We run assembly and machine-tending cells where people and machines share a bench.
We need a six-axis collaborative robot arm for them, run by our existing control cabinet and pendant.

1. Volume is 400 arms a year. Works cost is to stay under 9,000 dollars an arm.
2. Payload is 5 kg, gripper included, taken at the tool face, in any pose. The arm may be stopped and held stretched out with it.
3. With the tool facing down, its axis must reach at least 800 mm from the shoulder axis, measured level.
4. Base, shoulder and elbow turn at 150°/s, the three wrist axes at 180°/s.
5. Every joint turns at least 140° each way from the straight arm.
6. Two people lift the arm onto its pedestal: 28 kg at most.
7. It works two shifts a day indoors, with dust and occasional splashes (IP54). No cable may run outside the arm.
8. If power fails, it must hold its load. A trapped person must be freed with the motors dead.
9. It must sense contact with a person and suit ISO 10218-1 and ISO/TS 15066.
10. Our pedestals are 200 mm across, with four M8 threads on a 142 mm circle. Two 6 mm dowels stand opposite each other on that circle, midway between threads.
11. Our grippers have six M5 screws on a 60 mm circle and a 50 mm locating boss up to 4 mm high. Their eight-pin M8 plug needs 24 V at 0.7 A. Operators teach points with a hand on the tool end.
12. The cabinet gives 48 V DC, 670 W continuously and half as much again for a few seconds, with a CAN bus, through a nine-pin M23 plug.
13. Brake and electronics of any joint must be changed without taking the arm apart.

## Design

### What the stretched arm asks

Links of 410 and 390 mm and a 124 mm wrist offset put the tool axis 924 mm from the shoulder. At the required 800 mm the elbow is still bent by 65°. An arm that just made 800 would work there dead straight, where it can't move outward.

The payload's worst lever is 410 + 390 + √(124² + 109²) = 965 mm, so it asks 5 × 9.81 × 0.965 = 47 N m of the shoulder. The arm's own moment, estimated at 8.5 kg m, adds 83 N m. That makes about 131 N m. The same sum gives about 61 N m at the elbow and 11 at the first wrist joint.

### Where the six axes go

| Choice | Taken | Alternative | Why it loses |
|---|---|---|---|
| Wrist | Three equal joints, axes offset 124 mm | Three axes through one point | Its motors sit back in the forearm and drive through shafts or belts, a second mechanism to build |
| Elbow | Forearm beside the upper arm, planes 138 mm apart | Forearm in the upper arm's plane | A fork must straddle a 140 mm long joint and needs a second bearing |
| Joint sizes | 120, 108 and 90 mm | Six at 120 mm | Three wrist joints each about 2.9 kg heavier add 2.9 × 9.81 × (0.80 + 0.80 + 0.92) = 72 N m: 203 in all, before the heavier elbow |
| Wires | Through hollow shafts, twisting | Slip rings | They allow endless turning, which nobody asks for, and cost more than a plain tube |

The folded forearm passes the upper tube with 138 − 40 − 32.5 = 65.5 mm between the tubes. Travel is ±175°, but ±160° at the elbow, because the wrist meets the shoulder at 162°. The shoulder still needs a limit of ±150° in the controller, which the model doesn't have yet: past about 155° the lowered upper arm would bring the elbow against a tall pedestal, and stopping 5° sooner keeps it 410 × (sin 30° − sin 25°) = 32 mm farther out.

### One joint, built three times over

Each joint holds a hollow 100:1 strain wave unit with its own crossed roller bearing, a frameless motor, a spring-applied brake, a drive board and a dual encoder. Motor torque is multiplied by 100 and by an assumed 70% efficiency.

| Joint | Asked, N m | Gear rated / peak | Motor, lasting | Brake |
|---|---|---|---|---|
| Base | acceleration only | 87 / 204 | 168 | 250 |
| Shoulder | 131 | 87 / 204 | 168 | 250 |
| Elbow | 61 | 52 / 107 | 87 | 100 |
| Wrist 1 (2 and 3 less) | 11 | 24 / 34, limited by current | 35 | 35 |

Shoulder and elbow exceed the gear ratings, which apply at 2000 rpm. This stays open, as the arm may be held stretched out. These gears should bear a lasting mean of about 140 and 64 N m, only 7 and 5% more than asked. Their maker has to confirm that before release, or both gears must grow. A larger shoulder gear isn't free: the present flange is 115 mm in a 115.4 mm mouth, so the joint and its weight would grow with it.

150°/s is 25 rpm, or 2500 rpm at the motor; 180°/s is 3000 rpm, the full speed of the winding. Lifting at full stretch, the shoulder takes 131 × 2.62 / 0.7 = 490 W and the elbow 228 W. Together they draw on the cabinet's short-time reserve.

### Seams that must not creep

Ten seams join the links. Each has a 14 mm deep spigot, a key pin and radial countersunk screws. The countersinks lie 0.08 mm nearer the shoulder than the threads, so the heads draw the seam shut. At 204 N m of bending, the most loaded of sixteen M4 screws in a large seam sees 2 × 204,000 / (16 × 54) = 472 N. Friction holds about 0.15 × 3,750 = 560 N. A brake that closes on the moving arm can bring up to 250 N m, and so 579 N.

The other seams have M3 screws, which hold about 325 N each. In the forearm's small seams the elbow's peak can put up to 2 × 107,000 / (12 × 39.5) = 451 N on the worst screw. Friction then gives way and the screw heads bear, as in the medium seams in a hard base stop. Whether the heads alone keep a seam from creeping is still to be calculated; twenty screws a seam would cut the 579 and 451 N to 463 and 271.

Between gear and output flange, twelve M4 screws at 5.5 kN on a friction shim hold 12 × 5,500 × 0.4 × 0.0285 = 750 N m against 204.

### Wires, heat and splashes

Power and a twisted CAN pair run from board to board. In each joint the wires lie loose in a tube that turns with the output. Each wire twists over 175 to 230 mm, at most about 1000° a metre. A shared cable jacket would stop the wires twisting singly, so there is none.

A soft pad takes the drive transistors' heat into the bearing carrier and so to the housing. A rubber band with a lip covers each seam, and foam seals each cap.

Brakes, gate drivers and controllers have a supply rail of their own. With only that rail on, one brake at a time can be opened while the motors stay dead. An opened shoulder or elbow would drop arm and load, up to 131 and 61 N m, on the person to be freed. The drive must therefore short the motor's windings through its three low-side transistors as soon as the joint runs away; the brakes' rail keeps their gate drivers alive. This function isn't in the model yet, and it only slows the fall, so a helper must take the arm's weight before the brake opens.

### Materials and processes at 400 a year

| Pieces | Material | Process | What it asks of the shape |
|---|---|---|---|
| Large and small housings | A356 | Gravity die cast, machined | 800 and 1,200 a year carry a die |
| Medium housing, elbow bend, base | A356 | Sand cast, machined | 400 each; cast walls of 4 mm and more |
| Link tubes | 6061-T6 | Extruded, ends turned | Bonded and pinned in collars |
| Collars, bearing carriers, tool head | 6061-T6 | Turned, drilled or milled | Round forms |
| Output flanges | 7075-T6 | Turned, drilled | Hard enough under 12.9 screw heads |
| Rotor shafts | C45 | Turned, ground | Journals and two flats |
| Caps | ABS | Injection moulded | 0.6° draft |
| Seam bands, port cover | EPDM | Compression moulded | Small undercuts that stretch off |
| Retaining plates | 304 | Laser cut, tapped | Flat |

The cost aim decides two things. Only the repeated housings get casting dies, and large and medium joints share one drive board, encoder reader and plate. Gears, motors, brakes, encoders, bearings and connectors are bought.

### Foot and tool end

The base flares from 120 to 160 mm so that the pedestal bolts stand outside the body, where a key reaches them. The M23 socket sits on a flat 62 mm from the axis and ends at 82 mm, inside the pedestal's edge.

The tool head has the six M5 threads, a 50 H7 recess 4.5 mm deep, two teaching buttons and the M8 socket in a closed pocket. Only 1.5 mm of metal is left between pocket and coupling bore.

### Building and opening it

Motor and gear enter a housing from the output end; carrier, brake, board and encoder enter from the cap end. One jig reams the pin holes at both ends of a link, which keeps its joint axes parallel. The arm is then built upward from the base. Each seam is keyed, screwed and banded, and the caps go on last.

For service, a disc is peeled off and three screws free the cap. Encoder, board and brake then come out. Without its brake nothing holds a joint up, so a stand must carry the links beyond it first. The service crew still needs a bought pipe stand for 100 kg, with a padded V head on a screw, ordered to the height of the pedestals, which the buyer has to give. Under the upper tube, 300 mm from the shoulder, it bears at most 131 / 0.3 = 437 N of its 981. In elbow and wrists the plug on the shaft's wires can be wider than the encoder's inner ring, so its contacts are pushed out first. A gear or motor needs its seam opened, and the stator is bonded, so it changes with its housing.

### Check against the brief

| Need | Verdict |
|---|---|
| 1 Cost | Not costed, which must be done before release; shared parts and few dies serve it |
| 2 Payload 5 kg | To be tested: motors and brakes hold it, but shoulder and elbow gears run at 1.5 and 1.2 times their rating at full stretch, and must grow unless their maker allows it |
| 3 Reach 800 mm | Met: 924 |
| 4 Speed | To be tested under load; gearing and winding allow it, with no speed reserve at the wrist. Slower where gaps close on a hand or arm |
| 5 Travel ±140° | Met: ±175°, elbow ±160°, and still ±150° at the shoulder once the controller limits it there |
| 6 Mass 28 kg | To be weighed: design figure 22 kg, a sum of pieces nearer 25 |
| 7 Duty, IP54, no outside cables | No outside cables: met. Seals, gear life and wire life: to be tested |
| 8 Power loss and rescue | Holding met: 250, 100 and 35 N m of braking. Rescue: to be tested once the drives can short the windings, with how fast an opened joint sinks and whether a helper can hold it |
| 9 Contact sensing, standards | To be tested, with the force on a hand or arm in the closing gaps; the safety functions' performance level is to be worked out too. Motor current and two encoder tracks are there for it |
| 10 Pedestal | Met in size and place: bolts and dowels match, and the socket ends 82 mm from the axis, inside the pedestal's 100. The base's drawing still lacks fit and position for the dowel holes; they are 7 mm deep, and the dowels' height has to be asked |
| 11 Gripper and teaching | Gripper: screws, boss and supply met, with 0.8 A; the buyer has yet to name its plug's pin order. Teaching by hand: two buttons are there for it, to be tested |
| 12 Supply | Voltage, bus and type of plug: met; its pin order is open too. That the cabinet can switch the two supply rails separately, and can watch the gaps between the links and limit speed and force in them: to be confirmed. Power: to be tested, as lifts at full stretch use the short-time reserve |
| 13 Service | Met, with the stand under the links |

Two more weak spots remain. In some wrist poses a cap can meet the shoulder at about 151° of elbow, so the controller works out the gaps from the joint angles and stops the links before they touch each other or the pedestal. That the existing cabinet can do this has to be confirmed, and the shoulder's own limit of ±150° is still missing. Someone's hand or arm between the links, or between elbow and pedestal, could still be crushed. The controller therefore holds speed and force to what ISO/TS 15066 allows on a clamped hand or arm wherever a gap falls below the 120 mm that ISO 13854 gives an arm, so folding takes longer. The tool face has no pin hole either, so a refitted gripper's angle must be taught again.

design.py (build123d, millimetres) builds the pieces and their assembly, and ends with product, the parts list, where each made piece names the folder of its shop programs. Its other words: bodies: what moves as one, the first standing still; joins: how the copies of a body hold; joints: a tree, each at 0 in the pose drawn; couples: gears, screws, belts and cables; order: each copy with the way it comes from, and how far; show: about six seconds of the product at work; stands: false if it is held, hung or bolted down; mounted: what a wall, door or bench holds; yearly: how many are made in a year; spec: the ratings, loads, sizes and flows of such a product; drives: what moves each axis; tools: tool points with their payload; unit: two parts of one bought reducer or screw; harnesses: wires and cables with their ends, holds and runs, cut to length; tolerances: datums, sizes and fits that matter, by piece. Part 1 of 3:

FILE: design.py
"""Six-axis collaborative arm, 5 kg: three sizes of joint module, two tube links, a base and a tool head."""

import functools
import math
from dataclasses import dataclass

from build123d import *


# ---------------------------------------------------------------- fits and standard parts
LEAD = 0.5  # lead-in chamfer of bores and spigots
SLIP, PILOT_PLAY = 0.04, 0.02  # come off the diameter of a sliding seat, and of a pilot or spigot (H7/g6)
BOND = 0.1  # glue gap, on the diameter
BEARING_GRIP = 0.01  # a journal is at most this much over its bearing's bore (k5)
END_GAP = 0.5  # along the axis, where the tolerances of a whole joint add up
CABLE_GRIP = 0.2  # of a grommet on its wires, all round
CAP_HEAD = {3: (5.5, 2.5), 4: (7, 3)}  # ISO 4762: head diameter, key
SUNK_HEAD = {3: (6.72, 2), 4: (8.96, 2.5)}  # ISO 10642: head diameter, key
CLEAR = {3: 3.4, 4: 4.5, 8: 9}  # clearance holes
PITCH = {3: 0.5, 4: 0.7, 5: 0.8}
STANDOFF_FLATS, STUD = 5.5, 6  # M3 hexagon standoffs
PIN_D, SET_SCREW_L = 4, 3  # ISO 2338 pins, and ISO 4026 M3 set screws


# ---------------------------------------------------------------- joint modules
# A joint's own frame: z = 0 is the housing's output end, +z points to the cap, +x along the branch.
@dataclass(frozen=True)
class Reducer:  # hollow strain wave unit with crossed roller output bearing
    size: int
    flange_d: float
    flange_t: float
    pcd: float
    screw: tuple
    body_d: float
    depth: float  # seat to the end of the body
    out_z: float  # seat to the output face
    in_z: float  # seat to the input face
    bore: float
    shaft_d: float
    out_d: float
    out_pcd: float
    out_n: int
    out_screw: tuple
    in_d: float
    in_pcd: float
    rated: float
    peak: float
    grams: tuple  # housing, output, input


@dataclass(frozen=True)
class Motor:  # frameless, 48 V
    d: float
    stack: float
    length: float  # over the end windings
    gap_d: float
    bore: float
    rim: float
    torque: float
    amps: float  # at the most torque that the joint holds without end
    grams: tuple  # stack with the copper in its slots, end windings, rotor


@dataclass(frozen=True)
class Brake:  # slim spring-applied disc brake
    d: float
    length: float
    pcd: float
    grip: float  # under the screw heads
    screw: int
    torque: float
    watts: float
    grams: tuple  # body, disc


@dataclass(frozen=True)
class Drive:  # board, encoders and retaining plate under a cap
    name: str
    board_d: float
    hole_d: float
    post_r: float  # standoffs of board and plate
    plate_post: int  # board to plate
    cap_post_r: float
    plug_r: float
    ring_d: float  # output encoder ring
    reader_d: float
    reader_bore: float
    encoder_grams: tuple  # reader, motor ring, output ring
    grommet_d: float
    bus_nets: tuple  # of both bus plugs, from pin 1 on
    wire: str  # motor leads

    def plug(self, ref):
        return self.plug_r + PLUGS[ref][0], PLUGS[ref][1]


@dataclass(frozen=True)
class Size:
    name: str
    d: float
    length: float  # output end to the top of the cap
    branch_z: float
    branch_x: float
    seam: float
    cap_depth: tuple  # at the branch, and opposite
    cap_edge: float
    collar: tuple  # diameter and end of its land, end of its cone
    link_d: float  # the tube that a collar of this size takes
    wall: float
    spigot_d: float
    coupling_n: int
    coupling_screw: tuple
    coupling_z: float
    collar_pins: tuple  # lengths of the key pin and of the three others
    seat: float  # depth of the reducer's seat
    ring: float  # thickness of that seat
    web: float  # output flange under its screw heads
    rear_wall: float
    carrier_t: float
    carrier_screw_r: float
    bearing: tuple  # number, bore, outside, width, inner ring's outside
    wave: tuple  # strip and free height of the wave washer that preloads it
    tube_d: float  # cable tube
    board_post: int
    leads: tuple  # free lengths: motor, brake, encoder
    bus: tuple  # free lengths to the plugs: from the grommet, from the tie
    bundle: float  # the wires in the shaft together
    reducer: Reducer
    motor: Motor
    brake: Brake
    drive: Drive

    r = property(lambda j: j.d / 2)
    branch_r = property(lambda j: j.r - 0.5)
    neck_r = property(lambda j: j.r - BAND_T)
    mouth_r = property(lambda j: j.r - SKIRT)
    throat_r = property(lambda j: j.spigot_d / 2 - SHOULDER)
    neck_z = property(lambda j: -j.seam - TRIM_W)
    spigot_r = property(lambda j: (j.spigot_d - PILOT_PLAY) / 2)
    out_face = property(lambda j: j.seat - j.reducer.out_z)
    in_face = property(lambda j: j.seat + j.reducer.in_z)
    hub_end = property(lambda j: min(-SPIGOT, j.out_face - 7))
    tie_r = property(lambda j: j.tube_d / 2 + 4)
    bulkhead = property(lambda j: j.seat + j.reducer.depth + 1.5)
    stator_r = property(lambda j: (j.motor.d + BOND) / 2)
    barrel_r = property(lambda j: j.motor.d / 2 + 4)
    rotor_z = property(lambda j: j.in_face + 1.5)
    stack_z = property(lambda j: j.rotor_z + MAGNET_OVERHANG)
    stack_end = property(lambda j: j.stack_z + j.motor.stack)
    winding_end = property(lambda j: j.stack_end + (j.motor.length - j.motor.stack) / 2)
    lead_r = property(lambda j: round((j.motor.d + j.motor.gap_d) / 2 - 1) / 2)
    wall_z = property(lambda j: j.winding_end + 1)
    carrier_z = property(lambda j: j.wall_z + j.rear_wall)
    carrier_top = property(lambda j: j.carrier_z + j.carrier_t)
    carrier_r = property(lambda j: j.drive.post_r + SINK_W / 2)
    journal_d = property(lambda j: j.bearing[1] + BEARING_GRIP)
    pilot_d = property(lambda j: j.bearing[2] + 6)
    brake_z = property(lambda j: j.carrier_top - 2.5)
    board_z = property(lambda j: j.carrier_top + j.board_post)
    pad_z = property(lambda j: j.board_z - PAD_FITTED)
    board_top = property(lambda j: j.board_z + BOARD_T)
    plate_z = property(lambda j: j.board_top + j.drive.plate_post)
    plate_top = property(lambda j: j.plate_z + PLATE_T)
    ring_z = property(lambda j: j.plate_z - READER_T - ENCODER_GAP - RING_T)
    shaft_end = property(lambda j: j.ring_z - END_GAP)
    tube_end = property(lambda j: j.plate_z - GROMMET_LIP - END_GAP)
    register_r = property(lambda j: j.r - RIM_W)
    register_z = property(lambda j: j.length - j.cap_depth[1] - 2)
    disc_r = property(lambda j: round(0.28 * j.d))
    flats = property(lambda j: j.bearing[1] - 1.2)


MOTOR_RAIL, CONTROL_RAIL, WRIST_RAIL = "+48V", "+48V_CTL", "+48V_WRIST"
ARM_DRIVE = Drive("Arm", board_d=92, hole_d=33, post_r=41, plate_post=15, cap_post_r=26, plug_r=34, ring_d=32, reader_d=46, reader_bore=24,
                  encoder_grams=(20, 17, 7), grommet_d=19, wire="AWG16",
                  bus_nets=(MOTOR_RAIL, MOTOR_RAIL, CONTROL_RAIL, "CANH", "GND", "GND", WRIST_RAIL, "CANL"))
WRIST_DRIVE = Drive("Wrist", board_d=76, hole_d=24, post_r=34, plate_post=15, cap_post_r=20.5, plug_r=28, ring_d=23, reader_d=36, reader_bore=16,
                    encoder_grams=(13, 11, 4), grommet_d=13, wire="AWG22", bus_nets=(MOTOR_RAIL, CONTROL_RAIL, "CANH", "GND", None, "CANL"))

LARGE = Size("Large", d=120, length=153, branch_z=82, branch_x=72, seam=12, cap_depth=(12, 60), cap_edge=7, collar=(112, 3, 18), link_d=80,
             wall=4.5, spigot_d=108, coupling_n=16, coupling_screw=(4, 10), coupling_z=-7, collar_pins=(20, 16), seat=18, ring=9, web=6, rear_wall=6,
             carrier_t=7.5, carrier_screw_r=39.5, bearing=(6805, 25, 37, 7, 28.8), wave=(0.4, 2.8), tube_d=20, board_post=19,
             leads=(95, 50, 35), bus=(45, 46), bundle=4.5, drive=ARM_DRIVE,
             reducer=Reducer(25, flange_d=115, flange_t=9, pcd=102, screw=(4, 16), body_d=90, depth=27.5, out_z=21, in_z=33.5, bore=29, shaft_d=35,
                             out_d=76, out_pcd=57, out_n=12, out_screw=(4, 12), in_d=42, in_pcd=35.5, rated=87, peak=204, grams=(1428, 420, 200)),
             motor=Motor(85, stack=23, length=34, gap_d=63, bore=51, rim=2.2, torque=2.4, amps=14.2, grams=(400, 140, 190)),
             brake=Brake(72, length=18, pcd=65, grip=11.5, screw=16, torque=2.5, watts=8, grams=(340, 24)))
MEDIUM = Size("Medium", d=108, length=140, branch_z=74, branch_x=65, seam=10, cap_depth=(11, 54), cap_edge=6, collar=(102, 11, 21), link_d=80,
              wall=4, spigot_d=97, coupling_n=16, coupling_screw=(3, 8), coupling_z=-6.2, collar_pins=(14, 10), seat=16, ring=9, web=6, rear_wall=6,
              carrier_t=7.5, carrier_screw_r=33, bearing=(6804, 20, 32, 7, 23.8), wave=(0.4, 2.2), tube_d=15, board_post=15,
              leads=(95, 55, 35), bus=(45, 46), bundle=2.7, drive=ARM_DRIVE,
              reducer=Reducer(20, flange_d=95, flange_t=8, pcd=84, screw=(3, 16), body_d=74, depth=25.5, out_z=19, in_z=31.5, bore=21, shaft_d=26,
                              out_d=62, out_pcd=46, out_n=8, out_screw=(4, 12), in_d=34, in_pcd=27.5, rated=52, peak=107, grams=(938, 276, 120)),
              motor=Motor(70, stack=18, length=28, gap_d=51, bore=40, rim=2, torque=1.25, amps=6.5, grams=(161, 110, 113)),
              brake=Brake(58, length=14, pcd=51, grip=11.5, screw=16, torque=1.0, watts=5, grams=(170, 14)))
SMALL = Size("Small", d=90, length=121, branch_z=60, branch_x=55, seam=9, cap_depth=(7, 47), cap_edge=5, collar=(82, 7, 17), link_d=65,
             wall=4, spigot_d=79, coupling_n=12, coupling_screw=(3, 8), coupling_z=-5.2, collar_pins=(14, 10), seat=10, ring=7, web=4, rear_wall=5,
             carrier_t=7, carrier_screw_r=26, bearing=(6803, 17, 26, 5, 19.9), wave=(0.35, 1.9), tube_d=12, board_post=12,
             leads=(90, 50, 31), bus=(39, 41), bundle=2.7, drive=WRIST_DRIVE,
             reducer=Reducer(17, flange_d=84, flange_t=7, pcd=74, screw=(3, 12), body_d=64, depth=28.5, out_z=20, in_z=35.5, bore=19, shaft_d=24,
                             out_d=54, out_pcd=40, out_n=12, out_screw=(3, 8), in_d=32, in_pcd=25.5, rated=24, peak=54, grams=(680, 200, 100)),
             motor=Motor(60, stack=10, length=19, gap_d=43, bore=33, rim=1.8, torque=0.5, amps=4.1, grams=(68, 70, 54)),
             brake=Brake(44, length=12, pcd=37, grip=8.5, screw=12, torque=0.35, watts=5, grams=(80, 6)))
SIZES = (LARGE, MEDIUM, SMALL)

RATIO, REDUCER_N, ROTOR_N = 100, 12, 6  # gearing; screws of its flange and of its input
SLOTS, POLES, AIR_GAP, MAGNET_OVERHANG = 18, 16, 0.6, 2
SKIRT, BULKHEAD_T, RIB_T, CAST_FILLET = 2.3, 5, 7, 3  # housing round the reducer's flange; wall and ribs that carry the motor barrel
SPIGOT, SHOULDER, NECK_GAP = 14, 3, 0.5  # coupling: depth of the spigot, the shoulder it stops on, gap at the neck's end
HEAD_SINK = 0.2  # coupling screws lie this far under the neck
DRAW = 0.08  # countersinks lie this much nearer the shoulder than the threads, so that the heads bear and wedge the seam shut
KEY_Z, KEY_L, KEY_SLOT_Z, PIN_SINK = -5, 8, -7.5, 1  # a pin in each spigot clocks it in a slot of the neck and shares the torque
SHIM_T = 0.2  # friction shim between reducer and output flange
BAND_T, RUNNING_GAP, TRIM_W = 2, 0.3, 2.5  # seam band; gap of the slide ring; bright ring beside the band
BAND_GRIP = 0.6  # a band's bore is this much tight all round
LIP_H, LIP_T, LIP_PRESS = 1.2, 1, 0.25  # the band's sealing lip, and how far the next piece bends it back
MARK_R, MARK_DEPTH, MARK_ANGLE, MOUTH_MARK, NECK_MARK = 1.5, 0.3, -90, 2, 4  # two ticks that line up at a joint's zero, and their lengths
TUBE_WALL, TUBE_LIP, LINER_T = 1, 1, 1  # cable tube, the flange's lip, and the liner that is shut in between them
TIE_POST = 30  # on the output flanges of base and elbow
ROTOR_WEB, ROTOR_WELL = 4, 6  # under and round the rotor screws
WAVE_GAP, WAVE_PRESS = 1.2, 0.3  # wave washer: fitted height; it is drawn only this far into the carrier
BOARD_T, PLATE_T, ARM_W = 1.6, 3, 9  # drive board; retaining plate and its arms
SINK_W, SINK_ANGLES, SCREW_WELL = 8, (27, 126), 6.5  # a wall on the bearing carrier leads the transistors' heat to the housing
PAD_T, PAD_FITTED = 1.5, 1.2  # soft ceramic-filled pad, 3 W/m K, self-adhesive toward that wall
READER_T, RING_T, ENCODER_GAP = 5, 4.2, 0.5  # dual encoder
ENCODER_HUB, ENCODER_WEB, KEY_HOLE, SET_SCREW_ANGLES = 7, 1.3, 2.5, (105, 225)  # its motor ring, with holes to the output ring's screws
GROMMET_LIP, LEAD_HOLE = 1, 8
POST_ANGLES = (18, 135, 252)  # uneven, so that board, plate and cap go on one way only
CARRIER_ANGLES, BRAKE_ANGLES, READER_ANGLES = (59, 170, 300), (110, 230, 350), (75, 195, 315)
LEAD_ANGLE, BRAKE_LEAD_ANGLE, READER_LEAD_ANGLE = 205, 211, 222  # where the leads leave
PLUGS = {"J1": (2, -32), "J2": (2, -65), "J3": (-2.5, 158), "J4": (4, 230), "J5": (0, 184)}  # branch, tube, motor, brake, encoder: out from plug_r, angle
PHASES, BRAKE_NETS, TOOL_BUS_NETS = ("U", "V", "W"), (CONTROL_RAIL, "BRAKE"), (CONTROL_RAIL, "GND", "CANH", "CANL")  # from pin 1 on
READER_NETS = ("+3V3", "GND", "SCK", "MISO", "MOSI", "CS", "CS_ROTOR")
TOOL_NETS = ("AI1", "AI2", "DI1", "DI2", "+24V", "DO1", "DO2", "GND")
WRIST_FUSE, TOOL_FUSE = 5, 1  # amps
NOTCH_R = 7  # wire ways in the rims of carrier and board
CAP_WALL, CAP_DRAFT, CAP_RECESS, DISC_T, DISC_GAP = 2.5, 0.6, 1.5, 1, 3
RIM_W = 3.5  # the housing's wall where it is bored to centre the cap
CAP_RIB_ANGLES, CAP_RIB_T, CAP_NOSE = (35, 60, 85, 110, 150, 175, 230, 265, 290, 315), 1.4, 3
GASKET_T, GASKET_FITTED, GASKET_W, GASKET_INSET = 3, 2, 3, 0.4  # self-adhesive closed-cell foam, squeezed by a third

# ---------------------------------------------------------------- links
BASE_H, FOOT_D, FOOT_RIM, FLARE_H = 107, 160, 3, 68
BASE_BORE, COVER_D, COVER_DEPTH, COVER_T, COVER_PCD, COVER_HOLE = 110, 128, 5.5, 2, 119, 6
BOLT_PCD, BOLT_SPOT, SPOT_DEPTH, SCALLOP_W, FOOT_T = 142, 17, 1.6, 18, 8  # the spot face takes an ISO 7089 M8 washer
DOWEL_D, DOWEL_DEPTH, DOWEL_ANGLES = 6, 7, (45, 225)
SOCKET_ANGLE, SOCKET_Z, SOCKET_R, SOCKET_SPOT = 135, 36, 62, 40
SOCKET_FLANGE, SOCKET_HOLES, SOCKET_BORE, SOCKET_T, SOCKET_BACK = 28, 22.6, 20, 3, 10  # M23 square flange
SOCKET_THREAD = 23  # M23 x 1, for the plug's coupling nut
UPPER_ARM, FOREARM = 410, 390  # axis to axis
UPPER_WALL, FORE_WALL, TUBE_STEP, TUBE_START = 3, 3, 0.5, -13.5  # link tubes and their ends, which are bonded and pinned in the collars
BEND_OUT, BEND_ALONG = 54, 62  # elbow bend: along the elbow's axis, along the forearm
HEAD_L, FACE_D, FACE_H, RECESS_D, RECESS_DEPTH = 40, 70, 5, 50, 4.5  # tool head and its face
TOOL_PCD, TOOL_N, TOOL_THREAD, TOOL_THREAD_DEPTH, CENTRE_MARK = 60, 6, 5, 10, 3
PORT_W, PORT_H, PORT_R, PORT_Z = 25, 15, 2, -23
PORT_FLOOR = SMALL.r - 5.5  # the port is a closed pocket with a sealed socket in its floor
M8_FLANGE, M8_FLANGE_T, M8_THREAD, M8_PITCH, M8_BACK = 12, 2.5, 10, 0.5, 10  # IEC 61076-2-104 M8 panel socket
BUNG_PLAY, BEAD_GRIP, BEAD_Z, BEAD_W, BUNG_HOLLOW = 0.15, 0.2, 1, 0.6, (12.4, 17, 3)  # the port's cover grips by one thin bead
NAIL_NOTCH = (6, 1.2)  # in the cover's end, with a ledge to lift it by
BUTTON_D, BUTTON_BEZEL, BUTTON_SEAT, BUTTON_Z, BUTTON_L = 12, 14, 43.8, -23, 12
HEAD_FLOOR, TOOL_POST, TOOL_POST_R, TOOL_POST_ANGLES = -35.5, 5, 30, (30, 150, 210, 330)
TOOL_BOARD_D, TOOL_BOARD_W, TOOL_POST_HOLE = 70, 48, 8
TOOL_FACE = -SMALL.seam - HEAD_L

SHOULDER_ANGLE, ELBOW_ANGLE, WRIST_ANGLES = 46, -121, (-75, -90, -65)
TRAVEL, ELBOW_TRAVEL = 175, 160  # each way; the folded elbow would bring the wrist onto the shoulder at 162
UP = (Align.CENTER, Align.CENTER, Align.MIN)
DOWN = (Align.CENTER, Align.CENTER, Align.MAX)


# ---------------------------------------------------------------- places and sketches
def polar(r, angle, z=0):
    return r * math.cos(math.radians(angle)), r * math.sin(math.radians(angle)), z


def evenly(n, start=0):
    return [start + 360 * k / n for k in range(n)]


def around(r, angles, z, down=False):
    """Places on a circle, looking along +z or -z."""
    return [Pos(*polar(r, a, z)) * Rot(180 * down, 0, 0) for a in angles]


def radial(r, angle, z):
    """A place on a round wall, looking outward."""
    return Location(Plane(origin=polar(r, angle, z), x_dir=(0, 0, 1), z_dir=polar(1, angle)))


def coupling_places(j, r, draw=0):
    return [radial(r, a, j.coupling_z - draw) for a in evenly(j.coupling_n, 180 / j.coupling_n)]


def pin_places(r):
    """The key pin of a spigot, and the three more that a collar has."""
    return [radial(r, a, KEY_Z) for a in evenly(4)]


def mark_centre(r, angle, z=0):
    return polar(r + MARK_R - MARK_DEPTH, angle, z)


def branch(j):
    """The coupling at the end of a housing's branch; its neck lies at negative z."""
    return Location(Plane(origin=(j.branch_x + j.seam, 0, j.branch_z), x_dir=(0, 0, 1), z_dir=(1, 0, 0)))


def rim_plane(j):
    """The slanted face between housing and cap."""
    short, long = j.cap_depth
    return Plane(origin=(0, 0, j.length - (short + long) / 2), x_dir=(j.d, 0, long - short), z_dir=(short - long, 0, j.d))


def gasket_place(j):
    """Up the slant, so that the middle of the squeezed gasket lies on the joint's axis."""
    short, long = j.cap_depth
    return Location(rim_plane(j)) * Pos(GASKET_FITTED / 2 * (long - short) / j.d, 0, 0)


def section(points, plane=Plane.XZ):
    """Half section of a round piece, from corners (r, z) or (r, z, fillet)."""
    corners = list(dict.fromkeys(p[:2] for p in points))
    with BuildSketch(plane) as half:
        with BuildLine():
            Polyline(corners, close=True)
        make_face()
        for r, z, radius in (p for p in points if len(p) == 3):
            fillet(half.vertices().sort_by_distance((r, z, 0))[0], radius)
    return half.sketch


def ring(inner, outer, z0, z1):
    return [(inner, z0), (outer, z0), (outer, z1), (inner, z1)]


def spin(points, place=Location(), mode=Mode.ADD):
    """Revolves a half section about the z axis of a place, in the open BuildPart."""
    at = Plane(place)
    revolve(section(points, Plane(at.origin, x_dir=at.x_dir, z_dir=-at.y_dir)), Axis(at.origin, at.z_dir), mode=mode)


def turned(points):
    with BuildPart() as piece:
        spin(points)
    return piece.part


def neck_profile(j):
    """A coupling's neck, from the outside round to the shoulder that the spigot stops on."""
    bore = j.spigot_d / 2
    return [(j.neck_r, j.neck_z), (j.neck_r, -NECK_GAP), (bore + LEAD, -NECK_GAP), (bore, -NECK_GAP - LEAD), (bore, -SPIGOT)]


def cut_neck(j, place, mark=None):
    """Machines a coupling's neck on the open BuildPart: band seat, bore, countersunk holes, key slot and zero mark."""
    spin([(0, 20), (j.r + 8, 20), (j.r + 8, j.neck_z), *neck_profile(j), (0, -SPIGOT)], place, Mode.SUBTRACT)
    m = j.coupling_screw[0]
    with Locations(*[place * p for p in coupling_places(j, j.neck_r + HEAD_SINK, DRAW)]):
        CounterSinkHole(CLEAR[m] / 2, SUNK_HEAD[m][0] / 2 + 2 * HEAD_SINK + DRAW, depth=6, counter_sink_angle=90)
    with Locations(place * Pos(j.spigot_d / 2, 0, KEY_SLOT_Z)):
        Box(j.d - j.spigot_d, PIN_D + SLIP, j.seam, align=UP, mode=Mode.SUBTRACT)
    if mark:
        with Locations(place * Pos(*mark) * Pos(0, 0, j.neck_z)):
            Cylinder(MARK_R, 2 * NECK_MARK, mode=Mode.SUBTRACT)


BASE_NECK = Pos(0, 0, BASE_H + LARGE.seam)
SOCKET = radial(SOCKET_R, SOCKET_ANGLE, SOCKET_Z)
SOCKET_SCREWS = GridLocations(SOCKET_HOLES, SOCKET_HOLES, 2, 2).locations
BEND_END = Location(Plane(origin=(BEND_ALONG + SMALL.seam, 0, -MEDIUM.seam - BEND_OUT), x_dir=(0, 0, -1), z_dir=(1, 0, 0)))
BEND_NECKS = ((MEDIUM, Location()), (SMALL, BEND_END))
BASE_MARK, BEND_MARK, HEAD_MARK = mark_centre(LARGE.r, -MARK_ANGLE), mark_centre(MEDIUM.branch_r, -MARK_ANGLE), mark_centre(SMALL.r, MARK_ANGLE)
PORT = radial(PORT_FLOOR, 0, PORT_Z)
FLIP = Rot(180, 0, 0)
BUTTONS = [radial(BUTTON_SEAT, a, BUTTON_Z) for a in (-90, 90)]
UPPER_SPAN = UPPER_ARM - LARGE.branch_x - LARGE.seam - MEDIUM.branch_x - MEDIUM.seam  # coupling to coupling
FORE_SPAN = FOREARM - BEND_ALONG - SMALL.branch_x - 2 * SMALL.seam


# ---------------------------------------------------------------- made pieces of a joint
@functools.cache
def housing_skin(j):
    """Barrel and branch with their blend, longer than the housing at all three ends."""
    with BuildPart() as skin:
        with Locations((0, 0, -20)):
            Cylinder(j.r, j.length + 50, align=UP, rotation=(0, 0, 180))
        with BuildSketch(Plane(origin=(0, 0, j.branch_z), x_dir=(0, 0, 1), z_dir=(1, 0, 0))):
            Circle(j.branch_r)
        extrude(amount=j.branch_x + j.seam + 10)
        fillet(skin.edges().filter_by(GeomType.BSPLINE), j.d / 12)
    return skin.part


@functools.cache
def housing_room(j, stock=0):
    """The cored room of branch and cap end, which leads the wires past the motor barrel."""
    inside, top = j.r - j.wall, j.bulkhead + BULKHEAD_T
    with BuildPart() as room:
        spin([(0, top - 0.2), (inside, top - 0.2, CAST_FILLET), (inside, j.bulkhead + j.length), (0, j.bulkhead + j.length)], Rot(0, 0, 180))
        axis = -j.branch_x - j.seam
        spin([(0, axis), (inside - 1, axis), (inside - 1, -SPIGOT - 12), (j.throat_r, -SPIGOT - 4), (j.throat_r, 40), (0, 40)], branch(j))
        spin([(0, 0), (j.r, 0), (j.r, top), (j.barrel_r, top, CAST_FILLET), (j.barrel_r, j.carrier_z + stock), (0, j.carrier_z + stock)],
             Rot(0, 0, 180), Mode.SUBTRACT)
        with BuildSketch() as ribs:  # blended into barrel and wall
            Circle(inside + 1)
            Circle(inside + 0.1, mode=Mode.SUBTRACT)
            Circle(j.barrel_r - 0.1)
            Rectangle(RIB_T, 2 * inside + 1)
            fillet([v for v in ribs.vertices() if math.isclose(abs(v.X), RIB_T / 2)], CAST_FILLET)
            Rectangle(RIB_T + 4 * CAST_FILLET, j.d, mode=Mode.INTERSECT)
        extrude(amount=j.wall_z, mode=Mode.SUBTRACT)
    return room.part


def housing_relief(j):
    """The cored room round the reducer's body."""
    return [(0, j.seat + j.ring), (j.r - j.wall, j.seat + j.ring, 2), (j.r - j.wall, j.bulkhead, 3), (0, j.bulkhead)]


def housing_bore(j):
    """Seats of reducer, stator and bearing carrier, all cut from the output end."""
    body, stator, pilot = j.reducer.body_d / 2, j.stator_r, j.pilot_d / 2
    return [(0, 0), (j.mouth_r + LEAD, 0), (j.mouth_r, LEAD), (j.mouth_r, j.seat), (body + LEAD, j.seat), (body, j.seat + LEAD),
            (body, j.bulkhead - 1), (stator + LEAD + 1, j.bulkhead - 1), (stator, j.bulkhead + LEAD), (stator, j.stack_end),
            (j.motor.d / 2 - 1, j.stack_end), (j.motor.d / 2 - 1, j.wall_z), (pilot, j.wall_z), (pilot, j.carrier_z - LEAD),
            (pilot + LEAD, j.carrier_z), (0, j.carrier_z)]


@functools.cache
def make_housing(j):
    with BuildPart() as housing:
        add(housing_skin(j))
        split(bisect_by=rim_plane(j), keep=Keep.BOTTOM)
        split(bisect_by=Plane.XY, keep=Keep.TOP)
        add(housing_room(j), mode=Mode.SUBTRACT)
        spin(housing_relief(j), mode=Mode.SUBTRACT)
        spin(housing_bore(j), mode=Mode.SUBTRACT)
        spin(ring(0, j.register_r, j.register_z, j.length), Rot(0, 0, 180), Mode.SUBTRACT)
        cut_neck(j, branch(j), mark_centre(j.branch_r, MARK_ANGLE))
        with Locations(mark_centre(j.r, MARK_ANGLE)):
            Cylinder(MARK_R, 2 * MOUTH_MARK, mode=Mode.SUBTRACT)
        with Locations(*around(j.reducer.pcd / 2, evenly(REDUCER_N, 15), j.seat, down=True)):
            Hole(j.reducer.screw[0] / 2, j.ring + 1)
        with Locations(*around(j.carrier_screw_r, CARRIER_ANGLES, j.carrier_z)):
            Hole(1.5, j.rear_wall)
        with Locations(polar(j.lead_r - 1, LEAD_ANGLE, j.carrier_z)):
            Hole(LEAD_HOLE / 2, j.rear_wall)
    return housing.part


def output_flange_profile(j):
    """A spigot for the next neck, centred on the reducer's output, with the seat of the cable tube."""
    rim, pilot, tube, front, face = j.spigot_r, j.reducer.out_d / 2, j.tube_d / 2, -1, j.out_face - SHIM_T
    floor, lip = min(front, j.out_face + 2), tube - TUBE_WALL
    cup = [(j.reducer.body_d / 2 + 1, front), (j.reducer.body_d / 2 + 1, floor)] if floor < front else []
    hub = [(tube + 4, j.hub_end), (tube + 4, -SPIGOT)] if j.hub_end < -SPIGOT else []
    return [(lip, j.hub_end), *hub, (rim - LEAD, -SPIGOT), (rim, -SPIGOT + LEAD), (rim, front - LEAD), (rim - LEAD, front), *cup,
            (pilot + LEAD, floor), (pilot, floor - LEAD), (pilot, face), (tube + LEAD, face), (tube, face - LEAD),
            (tube, j.hub_end + TUBE_LIP), (lip, j.hub_end + TUBE_LIP)]


def flange_recess(j):
    """Radii of the ring in which the screw heads of the two thick flanges lie."""
    return j.tie_r + 3.5, j.spigot_d / 2 - j.coupling_screw[1] - 4


@functools.cache
def make_output_flange(j):
    m, (radial_m, radial_l) = j.reducer.out_screw[0], j.coupling_screw
    with BuildPart() as flange:
        spin(output_flange_profile(j), Rot(0, 0, 180))
        if j.drive is ARM_DRIVE:
            spin(ring(*flange_recess(j), -SPIGOT, j.out_face - j.web), mode=Mode.SUBTRACT)
            with Locations(Pos(j.tie_r, 0, -SPIGOT) * FLIP):
                Hole(1.5, STUD + 2.5)
        with Locations(*around(j.reducer.out_pcd / 2, evenly(j.reducer.out_n), j.out_face - j.web, down=True)):
            Hole(CLEAR[m] / 2, j.web)
        with Locations(*coupling_places(j, j.spigot_d / 2)):
            Hole(radial_m / 2, radial_l + 1)
        with Locations(pin_places(j.neck_r - PIN_SINK)[0]):
            Hole(PIN_D / 2, KEY_L + 2)
    return flange.part


def cable_tube_profile(j, stock=0):
    outer, inner, z0, z1 = (j.tube_d - SLIP) / 2 + stock, j.tube_d / 2 - TUBE_WALL, j.hub_end + TUBE_LIP + LINER_T, j.tube_end
    return [(inner, z0), (outer - 0.4, z0), (outer, z0 + 0.4), (outer, z1 - 0.4), (outer - 0.4, z1), (inner, z1)]


@functools.cache
def make_cable_tube(j):
    return turned(cable_tube_profile(j))


def cable_liner_profile(j):
    """A slippery mouth for the cable tube, in which the wires turn freely."""
    collar, seat, edge = (j.tube_d - BOND) / 2, TUBE_LIP, 0.6
    nose = collar - TUBE_WALL
    bore = nose - LINER_T
    return [(bore + edge, -LINER_T), (nose, -LINER_T), (nose, seat), (collar, seat), (collar, seat + LINER_T), (bore, seat + LINER_T), (bore, edge - LINER_T)]


@functools.cache
def make_cable_liner(j):
    return turned(cable_liner_profile(j))


def rotor_shaft_profile(j, stock=0):
    """Skirt on the reducer's input, hub under the magnets, bearing journal, and the end for brake and encoder."""
    bore, pilot, skirt, hub = j.tube_d / 2 + 0.75, j.reducer.in_d / 2, j.motor.bore / 2 + 2, (j.motor.bore - SLIP) / 2
    journal, shoulder = j.journal_d / 2 + stock, min((j.reducer.in_pcd - ROTOR_WELL - 0.1) / 2, j.bearing[4] / 2 - 0.4)
    start, hub_end, seat_end = j.in_face - 3, j.stack_end + MAGNET_OVERHANG, j.wall_z + j.bearing[3]
    tail = (j.bearing[1] - SLIP) / 2
    return [(bore, j.in_face), (pilot, j.in_face), (pilot, start + LEAD), (pilot + LEAD, start), (skirt - LEAD, start), (skirt, start + LEAD),
            (skirt, j.rotor_z), (hub, j.rotor_z), (hub, hub_end - 0.3), (hub - 0.3, hub_end), (shoulder, hub_end), (shoulder, j.wall_z),
            (journal, j.wall_z), (journal, seat_end), (tail, seat_end + LEAD), (tail, j.shaft_end - LEAD), (tail - LEAD, j.shaft_end),
            (bore, j.shaft_end)]


@functools.cache
def make_rotor_shaft(j):
    with BuildPart() as shaft:
        spin(rotor_shaft_profile(j))
        with Locations(*around(j.reducer.in_pcd / 2, evenly(ROTOR_N), j.in_face + ROTOR_WEB)):
            Hole(CLEAR[3] / 2, ROTOR_WEB)
            Cylinder(ROTOR_WELL / 2, j.motor.length, align=UP, mode=Mode.SUBTRACT)
        with Locations(*around(j.flats / 2 + 2, (0, 180), j.brake_z)):  # two flats drive the brake disc and the encoder's motor ring
            Box(4, j.flats, j.shaft_end, align=UP, mode=Mode.SUBTRACT)
    return shaft.part


def bearing_carrier_profile(j):
    """Pilot and bearing seat toward the motor; toward the cap a recess that centres the brake, and the heat sink's wall."""
    seat, pilot, brake, sink = j.bearing[2] / 2, (j.pilot_d - PILOT_PLAY) / 2, j.brake.d / 2 + 0.1, j.carrier_r - SINK_W
    floor, nose = j.wall_z + j.bearing[3] + WAVE_GAP, j.wall_z - 3
    return [(seat - 2.5, floor), (seat, floor), (seat, nose + LEAD), (seat + LEAD, nose), (pilot - LEAD, nose), (pilot, nose + LEAD),
            (pilot, j.carrier_z), (j.carrier_r - LEAD, j.carrier_z), (j.carrier_r, j.carrier_z + LEAD), (j.carrier_r, j.pad_z), (sink, j.pad_z),
            (sink, j.carrier_top), (brake + LEAD, j.carrier_top), (brake, j.carrier_top - LEAD), (brake, j.brake_z), (seat - 2.5, j.brake_z)]


def sink_outline(drive, spare=0):
    """The arc under the three half bridges, lying evenly about +x."""
    outer, half = drive.post_r + SINK_W / 2, (SINK_ANGLES[1] - SINK_ANGLES[0]) / 2
    with BuildSketch() as arc:
        Circle(outer + spare)
        Circle(outer - SINK_W - spare, mode=Mode.SUBTRACT)
        Polygon((0, 0), polar(2 * outer, -half)[:2], polar(2 * outer, half)[:2], align=None, mode=Mode.INTERSECT)
    return arc.sketch


SINK_TURN = Rot(0, 0, sum(SINK_ANGLES) / 2)


@functools.cache
def make_bearing_carrier(j):
    sink = SINK_TURN * sink_outline(j.drive, 1)
    with BuildPart() as carrier:
        spin(bearing_carrier_profile(j))
        with BuildSketch(Plane.XY.offset(j.carrier_top)):
            Circle(j.carrier_r + 2)
            add(sink, mode=Mode.SUBTRACT)
        extrude(amount=j.board_post, mode=Mode.SUBTRACT)
        with Locations(*around(j.carrier_screw_r, CARRIER_ANGLES, j.carrier_top)):
            Hole(CLEAR[3] / 2)
            Cylinder(SCREW_WELL / 2, j.board_post, align=UP, mode=Mode.SUBTRACT)
        with Locations(*around(j.drive.post_r, POST_ANGLES, j.carrier_top), *around(j.brake.pcd / 2, BRAKE_ANGLES, j.brake_z)):
            Hole(1.5)
        with BuildSketch(Plane.XY.offset(j.carrier_z)):  # ways for the branch wires and the motor leads
            with Locations((j.carrier_r + 2, 0)):
                Circle(NOTCH_R)
            SlotCenterPoint(polar(j.carrier_r, LEAD_ANGLE), polar(j.lead_r + 1.5, LEAD_ANGLE), LEAD_HOLE)
        extrude(amount=j.carrier_t, mode=Mode.SUBTRACT)
    return carrier.part


@functools.cache
def make_thermal_pad(drive):
    with BuildPart() as pad:
        extrude(sink_outline(drive), amount=PAD_T)
    return pad.part


@functools.cache
def make_drive_board(drive):
    with BuildPart() as board:
        with BuildSketch():
            Circle(drive.board_d / 2)
            Circle(drive.hole_d / 2, mode=Mode.SUBTRACT)
            with Locations(*around(drive.board_d / 2, (0, LEAD_ANGLE), 0)):
                Circle(NOTCH_R, mode=Mode.SUBTRACT)
            with Locations(*around(drive.post_r, POST_ANGLES, 0)):
                Circle(1.6, mode=Mode.SUBTRACT)
        extrude(amount=BOARD_T)
    return board.part


def retaining_plate_outline(drive):
    with BuildSketch() as outline:
        Circle(drive.reader_d / 2 + 1)
        for a in POST_ANGLES:
            SlotCenterPoint(polar(drive.post_r / 2, a), polar(drive.post_r, a), ARM_W)
        fillet([v for v in outline.vertices() if min((Vector(v) - polar(drive.reader_d / 2, a)).length for a in POST_ANGLES) < ARM_W / 2 + 0.5], 2)
    return outline.sketch


@functools.cache
def make_retaining_plate(drive):
    with BuildPart() as plate:
        extrude(retaining_plate_outline(drive), amount=PLATE_T)
        Hole(drive.grommet_d / 2)
        with Locations(*around(drive.post_r, POST_ANGLES, 0), *around(drive.reader_d / 2 - 3, READER_ANGLES, 0)):
            Hole(CLEAR[3] / 2)
        with Locations(*around(drive.cap_post_r, POST_ANGLES, 0)):
            Hole(1.5)
    return plate.part


def cap_profile(j, wall=0):
    """The cap's outside, or with a wall its inside, down to below the slanted rim."""
    slope, low = math.tan(math.radians(CAP_DRAFT)), j.register_z
    corner, recess = wall * math.tan(math.pi / 8), j.disc_r + DISC_GAP
    knee, top = j.length - j.cap_edge - corner, j.length - wall
    side = j.r - wall - slope * (knee - low)
    return [(0, low), (j.r - wall, low), (side, knee, 1.5), (side - (top - knee), top, 1.5), (recess + corner, top),
            (recess - CAP_RECESS + corner, top - CAP_RECESS), (0, top - CAP_RECESS)]


def cap_well(j):
    """The room of a cap screw, sealed by the adhesive disc, which is peeled off for service."""
    floor = j.plate_top + 2
    return [(0, j.plate_top), (CLEAR[3] / 2, j.plate_top), (CLEAR[3] / 2 + 0.05, floor), (3, floor), (3.2, j.length), (0, j.length)]


@functools.cache
def make_cap(j):
    rim, ceiling, inside = rim_plane(j).offset(GASKET_FITTED), j.length - CAP_WALL, j.register_r
    with BuildPart() as cap:
        spin(cap_profile(j), Rot(0, 0, 180))
        spin(cap_profile(j, CAP_WALL), Rot(0, 0, 180), Mode.SUBTRACT)
        split(bisect_by=rim, keep=Keep.TOP)
        for place in around(j.drive.cap_post_r, POST_ANGLES, 0):
            root = ceiling - CAP_RECESS
            spin([(0, j.plate_top), (4.8, j.plate_top), (5, root + 0.05, 0.8), (6.2, root + 0.05), (6.2, ceiling), (0, ceiling)], place)
            spin(cap_well(j), place, Mode.SUBTRACT)
        for a in CAP_RIB_ANGLES:
            level = rim.origin.Z + (polar(inside, a)[0] - rim.origin.X) * rim.x_dir.Z / rim.x_dir.X
            knee = j.length - j.cap_edge - 1
            rows = [(level - CAP_NOSE, inside - 0.7), (level - 1.5, inside - 0.12), (level + 0.5, inside - 0.1), (level + 2.5, j.r - 1.8), (knee, j.r - 1.8),
                    (ceiling + 0.5, j.r - j.cap_edge + 0.8)]
            for z, outer in rows:
                grow = (z - level + CAP_NOSE) * math.tan(math.radians(CAP_DRAFT))
                inner = j.r - j.wall - 2.2 - grow
                with BuildSketch(Plane(polar((inner + outer) / 2, a, z), x_dir=polar(1, a))):
                    Rectangle(outer - inner, CAP_RIB_T + 2 * grow)
            loft(ruled=True)
    return cap.part


@functools.cache
def make_cap_disc(j):
    with BuildPart() as disc:
        Cylinder(j.disc_r, DISC_T, align=UP)
    return disc.part


@functools.cache
def make_cap_gasket(j):
    stretch, outer = 1 / rim_plane(j).x_dir.X, j.r - GASKET_INSET
    with BuildPart() as gasket:
        with BuildSketch():
            Ellipse(outer * stretch, outer)
            Ellipse((outer - GASKET_W) * stretch, outer - GASKET_W, mode=Mode.SUBTRACT)
        extrude(amount=GASKET_T)
    return gasket.part


def seam_band_profile(j):
    """Covers the coupling's screws; its greased lip seals on the end of the next housing or collar."""
    bore, root, tip = j.neck_r - BAND_GRIP, j.neck_r + 0.8, j.r - 1.5
    return [(bore, -j.seam), (j.r, -j.seam, 0.5), (j.r, -LIP_H, 0.5), (root, -LIP_H), (tip + LIP_T, LIP_PRESS), (tip, LIP_PRESS), (bore, -LIP_H - 0.8)]


@functools.cache
def make_seam_band(j):
    return turned(seam_band_profile(j))


def trim_ring_profile(j):
    bore, edge = j.neck_r + BOND / 2, 0.3
    return [(bore + edge, j.neck_z), (j.r - edge, j.neck_z), (j.r, j.neck_z + edge), (j.r, -j.seam), (bore, -j.seam), (bore, j.neck_z + edge)]


@functools.cache
def make_trim_ring(j):
    return turned(trim_ring_profile(j))


def slide_ring_profile(j):
    """Stands on the reducer's flange and closes the gap to the turning neck."""
    inner, outer = (j.reducer.pcd + CAP_HEAD[j.reducer.screw[0]][0]) / 2 + 0.5, j.mouth_r - 0.1
    z0, z1 = RUNNING_GAP - NECK_GAP, j.seat - j.reducer.flange_t
    return [(inner, z0), (outer, z0), (outer, z1 - LEAD), (outer - LEAD, z1), (inner, z1)]


@functools.cache
def make_slide_ring(j):
    return turned(slide_ring_profile(j))


# ---------------------------------------------------------------- base, links and tool head
def base_profile():
    neck = BASE_NECK.position.Z
    return [(BASE_BORE / 2, COVER_DEPTH), (COVER_D / 2, COVER_DEPTH), (COVER_D / 2, 0), (FOOT_D / 2 - LEAD, 0), (FOOT_D / 2, LEAD),
            (FOOT_D / 2, FOOT_RIM), (LARGE.r, FLARE_H), (LARGE.r, BASE_H - TRIM_W), *[(r, z + neck) for r, z in neck_profile(LARGE)],
            (LARGE.throat_r, neck - SPIGOT)]


@functools.cache
def base_scallops(floor):
    """Room for the four foot bolts, with draft."""
    with BuildPart() as scallops:
        for a in evenly(4):
            for z, width in ((floor, SCALLOP_W), (FLARE_H + 4, SCALLOP_W + 2.6)):
                with BuildSketch(Plane.XY.offset(z)):
                    SlotCenterPoint(polar(FOOT_D / 2, a), polar(BOLT_PCD / 2 + 1, a), width)
            loft()
    return scallops.part


@functools.cache
def make_base():
    with BuildPart() as base:
        spin(base_profile(), Rot(0, 0, 110))
        cut_neck(LARGE, BASE_NECK, BASE_MARK)
        add(base_scallops(FOOT_T + SPOT_DEPTH), mode=Mode.SUBTRACT)
        with Locations(*around(BOLT_PCD / 2, evenly(4), FOOT_T)):
            Hole(CLEAR[8] / 2, FOOT_T)
            Cylinder(BOLT_SPOT / 2, FLARE_H, align=UP, mode=Mode.SUBTRACT)
        with Locations(*around(BOLT_PCD / 2, DOWEL_ANGLES, 0, down=True)):
            Hole(DOWEL_D / 2, DOWEL_DEPTH)
        with Locations(*around(COVER_PCD / 2, evenly(4, 30), COVER_DEPTH, down=True)):
            Hole(1.5, COVER_HOLE)
        with Locations(SOCKET):
            Cylinder(SOCKET_SPOT / 2, 20, align=UP, mode=Mode.SUBTRACT)
            Hole(SOCKET_BORE / 2, 14)
            with Locations(*SOCKET_SCREWS):
                Hole(1.5, 14)
    return base.part


@functools.cache
def make_base_cover():
    with BuildPart() as cover:
        Cylinder(COVER_D / 2 - 0.5, COVER_T, align=UP)
        with Locations(*around(COVER_PCD / 2, evenly(4, 30), 0)):
            Hole(CLEAR[3] / 2)
    return cover.part


def collar_profile(j):
    """Spigot, a lip that keeps the band, a land and a cone that runs out on the tube."""
    (land_d, land, end), bore, rim = j.collar, j.link_d / 2 - TUBE_STEP, j.spigot_r
    return [(bore, -SPIGOT), (rim - LEAD, -SPIGOT), (rim, -SPIGOT + LEAD), (rim, 0), (j.r - 1, 0), (j.r - 1, 1), (land_d / 2, 2.5),
            (land_d / 2, land), (j.link_d / 2 + 1.5, end - 3), (j.link_d / 2 + 0.3, end), (bore + 0.25, end), (bore, end - 0.25)]


@functools.cache
def make_collar(j):
    through = (j.spigot_d - j.link_d) / 2 + 3
    with BuildPart() as collar:
        spin(collar_profile(j), Rot(0, 0, 360 / j.coupling_n))
        with Locations(*coupling_places(j, j.spigot_d / 2)):
            Cylinder(j.coupling_screw[0] / 2, through, align=DOWN, mode=Mode.SUBTRACT)
        with Locations(*pin_places(j.spigot_d / 2)):
            Cylinder(PIN_D / 2, through, align=DOWN, mode=Mode.SUBTRACT)
    return collar.part


def link_tube_profile(first, second, span, wall):
    """A tube with both ends turned down for its collars; the pins, not the steps, set the link's length."""
    outer, z0, z1 = first.link_d / 2, first.collar[2] + BOND, span - second.collar[2] - BOND
    seat, start, end = outer - TUBE_STEP - BOND / 2, TUBE_START, span - TUBE_START
    return [(outer - wall, start), (seat - LEAD, start), (seat, start + LEAD), (seat, z0), (outer, z0),
            (outer, z1), (seat, z1), (seat, end - LEAD), (seat - LEAD, end), (outer - wall, end)]


def link_pin_places(j, span):
    """One jig reams both ends, which keeps the axes of a link's two joints parallel."""
    return [end * place for end in (Location(), Pos(0, 0, span) * FLIP) for place in pin_places(j.link_d / 2)]


UPPER_TUBE, UPPER_PINS = link_tube_profile(LARGE, MEDIUM, UPPER_SPAN, UPPER_WALL), link_pin_places(LARGE, UPPER_SPAN)
FOREARM_TUBE, FOREARM_PINS = link_tube_profile(SMALL, SMALL, FORE_SPAN, FORE_WALL), link_pin_places(SMALL, FORE_SPAN)


def link_tube(profile, pins):
    with BuildPart() as tube:
        spin(profile, Rot(0, 0, 45))
        with Locations(*pins):
            Hole(PIN_D / 2, 2 * PIN_D)
    return tube.part


def make_upper_tube():
    return link_tube(UPPER_TUBE, UPPER_PINS)


def make_forearm_tube():
    return link_tube(FOREARM_TUBE, FOREARM_PINS)

@functools.cache
def bend_body(inside):
    """The elbow bend's outside or its room: circles that shrink through a quarter turn."""
    first, last = (MEDIUM.throat_r + 1, SMALL.throat_r + 1) if inside else (MEDIUM.branch_r, SMALL.branch_r)
    with BuildPart() as body:
        for k in range(7):
            turn, share = math.radians(15 * k), (1 - math.cos(math.pi * k / 6)) / 2
            centre = (BEND_ALONG * (1 - math.cos(turn)), 0, -MEDIUM.seam - BEND_OUT * math.sin(turn))
            with BuildSketch(Plane(centre, x_dir=(math.cos(turn), 0, math.sin(turn)), z_dir=(math.sin(turn), 0, -math.cos(turn)))):
                Circle(first + (last - first) * share + inside * 2.5 * math.sin(2 * turn))
        loft()
        for j, place in BEND_NECKS * inside:  # metal for the shoulders that the spigots stop on
            spin([(j.throat_r, 0), (j.throat_r, -SPIGOT - 2), (j.throat_r + 12, -SPIGOT - 6), (j.throat_r + 12, 0)], place, Mode.SUBTRACT)
    return body.part


@functools.cache
def make_elbow_bend():
    with BuildPart() as bend:
        add(bend_body(False))
        add(bend_body(True), mode=Mode.SUBTRACT)
        for j, place in BEND_NECKS:
            spin(ring(j.spigot_d / 2 - 1, j.neck_r + 0.5, -j.seam, 0), place)
            cut_neck(j, place, BEND_MARK if j is MEDIUM else None)
    return bend.part


def tool_head_profile():
    face, recess, step = FACE_D / 2, RECESS_D / 2, TOOL_FACE + FACE_H
    return [(0, TOOL_FACE + RECESS_DEPTH), (recess, TOOL_FACE + RECESS_DEPTH), (recess, TOOL_FACE + LEAD), (recess + LEAD, TOOL_FACE),
            (face - LEAD, TOOL_FACE), (face, TOOL_FACE + LEAD), (face, step), (SMALL.r - 1, step), (SMALL.r, step + 1), (SMALL.r, SMALL.neck_z),
            *neck_profile(SMALL), (SMALL.throat_r, -SPIGOT), (SMALL.throat_r, HEAD_FLOOR), (0, HEAD_FLOOR)]


@functools.cache
def make_tool_head():
    with BuildPart() as head:
        spin(tool_head_profile(), Rot(0, 0, 180))
        cut_neck(SMALL, Location(), HEAD_MARK)
        with Locations(*around(TOOL_PCD / 2, evenly(TOOL_N), TOOL_FACE, down=True)):
            CounterSinkHole(TOOL_THREAD / 2, TOOL_THREAD / 2 + LEAD, TOOL_THREAD_DEPTH, counter_sink_angle=90)
        with Locations((0, 0, TOOL_FACE + RECESS_DEPTH)):
            Cone(CENTRE_MARK / 2, 0, CENTRE_MARK / 2, align=UP, mode=Mode.SUBTRACT)
        with Locations(*around(TOOL_POST_R, TOOL_POST_ANGLES, HEAD_FLOOR)):
            Hole(1.5, TOOL_POST_HOLE)
        with Locations(*BUTTONS):
            Cylinder(BUTTON_BEZEL / 2 + 0.5, 3, align=UP, mode=Mode.SUBTRACT)
            Hole(BUTTON_D / 2, 10)
        with BuildSketch(Plane(PORT)):
            RectangleRounded(PORT_H, PORT_W, PORT_R)
        extrude(amount=SMALL.r, mode=Mode.SUBTRACT)
        with Locations(PORT):
            Hole(M8_THREAD / 2, M8_BACK)
    return head.part


@functools.cache
def make_port_cover():
    """A hollow rubber dust cover, curved like the head: a lead-in, one bead that grips, and a body with play."""
    (notch_l, notch_w), end, ledge = NAIL_NOTCH, PORT_W / 2, BEAD_Z + 2 * BEAD_W
    with BuildPart() as cover:
        for z, over in ((0, -0.4), (BEAD_Z, BEAD_GRIP), (BEAD_Z + BEAD_W, BEAD_GRIP), (ledge, -BUNG_PLAY), (7, -BUNG_PLAY)):
            with BuildSketch(Plane(PORT).offset(z)):
                RectangleRounded(PORT_H + 2 * over, PORT_W + 2 * over, PORT_R + over)
        loft(ruled=True)
        Cylinder(SMALL.r + 0.4, HEAD_L, align=DOWN, rotation=(0, 0, 180), mode=Mode.INTERSECT)
        with BuildSketch(Plane(PORT)):
            RectangleRounded(*BUNG_HOLLOW[:2], 3)
        extrude(amount=BUNG_HOLLOW[2], mode=Mode.SUBTRACT)
        with BuildSketch(Plane((PORT_FLOOR + ledge, end, PORT_Z), x_dir=(1, 0, 0), z_dir=(0, 0, 1))):
            Polygon((0, 0), (0, -2 * notch_w), (1, -2 * notch_w), (1, -notch_w), (5, -notch_w), (5, 0), align=None)
        extrude(amount=notch_l / 2, both=True, mode=Mode.SUBTRACT)
    return cover.part


@functools.cache
def make_tool_board():
    with BuildPart() as board:
        with BuildSketch():
            Circle(TOOL_BOARD_D / 2)
            Rectangle(TOOL_BOARD_D + 2, TOOL_BOARD_W, mode=Mode.INTERSECT)
            with Locations(*around(TOOL_POST_R, TOOL_POST_ANGLES, 0)):
                Circle(1.6, mode=Mode.SUBTRACT)
        extrude(amount=BOARD_T)
    return board.part


# ---------------------------------------------------------------- bought parts
# Units have their outer sizes and mountings; teeth, rollers, springs and seals stay undrawn
@functools.cache
def make_reducer_housing(j):
    g = j.reducer
    body, hole, front, back = (g.body_d - PILOT_PLAY) / 2, g.shaft_d / 2 + 0.45, j.out_face + 3, j.seat + g.depth
    with BuildPart() as case:
        spin([(hole, j.seat - 2), (g.out_d / 2 + 0.05, j.seat - 2), (g.out_d / 2 + 0.05, front), (body - 0.8, front), (body, front + 0.8),
              (body, j.seat - g.flange_t), (g.flange_d / 2, j.seat - g.flange_t), (g.flange_d / 2, j.seat), (body, j.seat),
              (body, back - 0.8), (body - 0.8, back), (hole, back)])
        with Locations(*around(g.pcd / 2, evenly(REDUCER_N, 15), j.seat)):
            Hole(CLEAR[g.screw[0]] / 2)
    return case.part


@functools.cache
def make_reducer_output(j):
    g = j.reducer
    with BuildPart() as disc:
        spin(ring(g.shaft_d / 2 + 0.45, (g.out_d - PILOT_PLAY) / 2, j.out_face, j.seat - 2.05))
        chamfer(disc.edges().filter_by(GeomType.CIRCLE), LEAD)
        with Locations(*around(g.out_pcd / 2, evenly(g.out_n), j.out_face, down=True)):
            Hole(g.out_screw[0] / 2, 2 * g.out_screw[0])
    return disc.part


@functools.cache
def make_reducer_input(j):
    g = j.reducer
    collar, pilot = j.seat + g.depth + 0.4, (g.in_d - PILOT_PLAY) / 2
    with BuildPart() as shaft:
        spin([(g.bore / 2, j.out_face + 1), (g.shaft_d / 2, j.out_face + 1), (g.shaft_d / 2, collar), (pilot, collar),
              (pilot, j.in_face - LEAD), (pilot - LEAD, j.in_face), (g.bore / 2, j.in_face)])
        with Locations(*around(g.in_pcd / 2, evenly(ROTOR_N), j.in_face)):
            Hole(1.5, 5)
    return shaft.part


@functools.cache
def make_friction_shim(j):
    g = j.reducer
    with BuildPart() as shim:
        spin(ring(g.out_pcd / 2 - 5, g.out_pcd / 2 + 5, j.out_face - SHIM_T, j.out_face))
        with Locations(*around(g.out_pcd / 2, evenly(g.out_n), j.out_face)):
            Hole(CLEAR[g.out_screw[0]] / 2)
    return shim.part


@functools.cache
def make_motor_stator(j):
    m = j.motor
    with BuildPart() as stack:
        spin(ring(m.gap_d / 2, m.d / 2, j.stack_z, j.stack_end))
        with Locations((0, 0, j.stack_z)), PolarLocations(m.gap_d / 2, SLOTS):
            Box(2.4, 1.2, m.stack, align=UP, mode=Mode.SUBTRACT)
    return stack.part


@functools.cache
def make_motor_windings(j):
    m = j.motor
    inner, outer, tall = m.gap_d / 2 + 1.3, m.d / 2 - m.rim, j.winding_end - j.stack_end
    with BuildPart() as coils:
        for root, way in ((j.stack_z, -1), (j.stack_end, 1)):
            tip = root + way * tall
            spin([(inner, root), (outer, root), (outer, tip - way), (outer - 1, tip), (inner + 1, tip), (inner, tip - way)])
            with Locations((0, 0, tip)), PolarLocations((inner + outer) / 2, SLOTS, 15):
                Box(outer - inner + 2, 1, 1.5 * tall, mode=Mode.SUBTRACT)
    return coils.part


@functools.cache
def make_motor_rotor(j):
    m = j.motor
    inner, outer, end = m.bore / 2, m.gap_d / 2 - AIR_GAP, j.stack_end + MAGNET_OVERHANG
    with BuildPart() as rotor:
        spin([(inner, j.rotor_z + LEAD), (inner + LEAD, j.rotor_z), (outer, j.rotor_z), (outer, end), (inner, end)])
        with Locations((0, 0, j.rotor_z)), PolarLocations(outer, POLES):
            Box(outer - inner, 0.5, m.length, align=UP, mode=Mode.SUBTRACT)
    return rotor.part


@functools.cache
def make_bearing_ring(j, outer):
    """The balls are one bead on the outer ring, which runs in the inner ring's groove."""
    _, bore, d, width, race = j.bearing
    with BuildPart() as race_ring:
        spin(ring(*((race / 2 + 0.1, d / 2) if outer else (bore / 2, race / 2)), 0, width))
        chamfer(race_ring.edges().filter_by(GeomType.CIRCLE), 0.3)
        with Locations((0, 0, width / 2)):
            Torus((bore + d) / 4, width / 4 - 0.04 * outer, mode=Mode.ADD if outer else Mode.SUBTRACT)
    return race_ring.part


@functools.cache
def make_wave_washer(j):
    thick = j.wave[0]
    wave = (WAVE_GAP + WAVE_PRESS - thick) / 2
    rims = [Edge.make_spline([polar(r, a, wave + wave * math.cos(math.radians(3 * a))) for a in evenly(36)], periodic=True)
            for r in (j.bearing[2] / 2 - 2.3, j.bearing[2] / 2 - 0.3)]
    with BuildPart() as washer:
        extrude(Face.make_surface_from_curves(*rims), amount=thick, dir=(0, 0, 1))
    return washer.part


@functools.cache
def make_brake_body(j):
    """Counter plate, armature and coil body, with the gap in which the disc turns."""
    b = j.brake
    with BuildPart() as body:
        spin(ring(j.bearing[1] / 2 + 1, b.d / 2, 0, b.length))
        chamfer(body.edges().filter_by(GeomType.CIRCLE), LEAD)
        spin(ring(0, b.pcd / 2 - 3, 1.5, 4.2), mode=Mode.SUBTRACT)
        spin(ring(b.d / 2 - 0.6, b.d, 1.5, 4.2), mode=Mode.SUBTRACT)
        with Locations(*around(b.pcd / 2, BRAKE_ANGLES, b.length)):
            CounterBoreHole(1.6, 2.9, b.length - b.grip)
    return body.part


def keyed_bore(j):
    """A bore with the two flats of the rotor shaft."""
    with BuildSketch() as bore:
        Circle(j.bearing[1] / 2)
        Rectangle(j.flats + BOND, j.d, mode=Mode.INTERSECT)
    return bore.sketch


@functools.cache
def make_brake_disc(j):
    with BuildPart() as disc:
        Cylinder((j.brake.pcd - 7) / 2, 2.5, align=UP)
        extrude(keyed_bore(j), amount=j.brake.length, mode=Mode.SUBTRACT)
    return disc.part


def motor_set_screw(j):
    """Where its tip bears on a flat."""
    return radial(j.flats / 2, 180, j.shaft_end - ENCODER_WEB - 1.6)


def output_set_screws(j):
    return [radial((j.tube_d - SLIP) / 2, a, j.ring_z + RING_T / 2) for a in SET_SCREW_ANGLES]


@functools.cache
def make_motor_encoder_ring(j):
    """A cup, set flush with the rotor shaft's end, whose rim carries the outer track round the output ring."""
    hub, inner, outer = j.drive.hole_d / 2 - 1, j.drive.ring_d / 2 + END_GAP, j.drive.reader_d / 2 - END_GAP
    foot, web, track = j.shaft_end - ENCODER_HUB, j.shaft_end - ENCODER_WEB, j.ring_z + RING_T
    with BuildPart() as cup:
        spin([(0, foot), (hub, foot), (hub, web), (outer, web), (outer, track), (inner, track), (inner, j.shaft_end), (0, j.shaft_end)])
        extrude(keyed_bore(j), amount=track, mode=Mode.SUBTRACT)
        with Locations(motor_set_screw(j)):
            Cylinder(1.5, hub, align=UP, mode=Mode.SUBTRACT)
        with Locations(*output_set_screws(j)):
            Cylinder(KEY_HOLE / 2, outer, align=UP, mode=Mode.SUBTRACT)
    return cup.part


@functools.cache
def make_output_encoder_ring(j):
    """The inner track, on a hub that runs in the reader's own ball bearing."""
    bore, outer, hub, track = j.tube_d / 2, j.drive.ring_d / 2, (j.drive.reader_bore - BOND) / 2, j.ring_z + RING_T
    with BuildPart() as disc:
        spin([(bore, j.ring_z), (outer, j.ring_z), (outer, track), (hub, track), (hub, j.tube_end), (bore, j.tube_end)])
        with Locations(*[place * Pos(0, 0, -1) for place in output_set_screws(j)]):
            Cylinder(1.5, outer, align=UP, mode=Mode.SUBTRACT)
    return disc.part


@functools.cache
def make_encoder_reader(drive):
    with BuildPart() as reader:
        spin(ring(drive.reader_bore / 2, drive.reader_d / 2, -READER_T, 0))
        with Locations(*around(drive.reader_d / 2 - 3, READER_ANGLES, 0)):
            Hole(1.5)
    return reader.part


@functools.cache
def make_grommet(j):
    bore, groove = j.bundle / 2 - CABLE_GRIP, j.drive.grommet_d / 2
    lip, top = groove + GROMMET_LIP, PLATE_T + GROMMET_LIP
    return turned([(bore, -GROMMET_LIP), (lip, -GROMMET_LIP), (lip, 0), (groove, 0), (groove, PLATE_T), (lip, PLATE_T), (lip, top), (bore, top)])


@functools.cache
def make_pin(length):
    r, edge = PIN_D / 2, 0.4
    return turned([(0, 0), (r - edge, 0), (r, edge), (r, length - edge), (r - edge, length), (0, length)])


@functools.cache
def make_standoff(length):
    with BuildPart() as post:
        with BuildSketch():
            RegularPolygon(STANDOFF_FLATS / 2, 6, major_radius=False)
        extrude(amount=length)
        Cylinder(1.5, STUD, align=DOWN)
        with Locations((0, 0, length)):
            Hole(1.5, min(STUD, length - 1))
    return post.part


def socket_screw(points, top, key):
    with BuildPart() as screw:
        spin(points)
        with BuildSketch(Plane.XY.offset(top)):
            RegularPolygon(key / 2, 6, major_radius=False)
        extrude(amount=-0.65 * key, mode=Mode.SUBTRACT)
    return screw.part
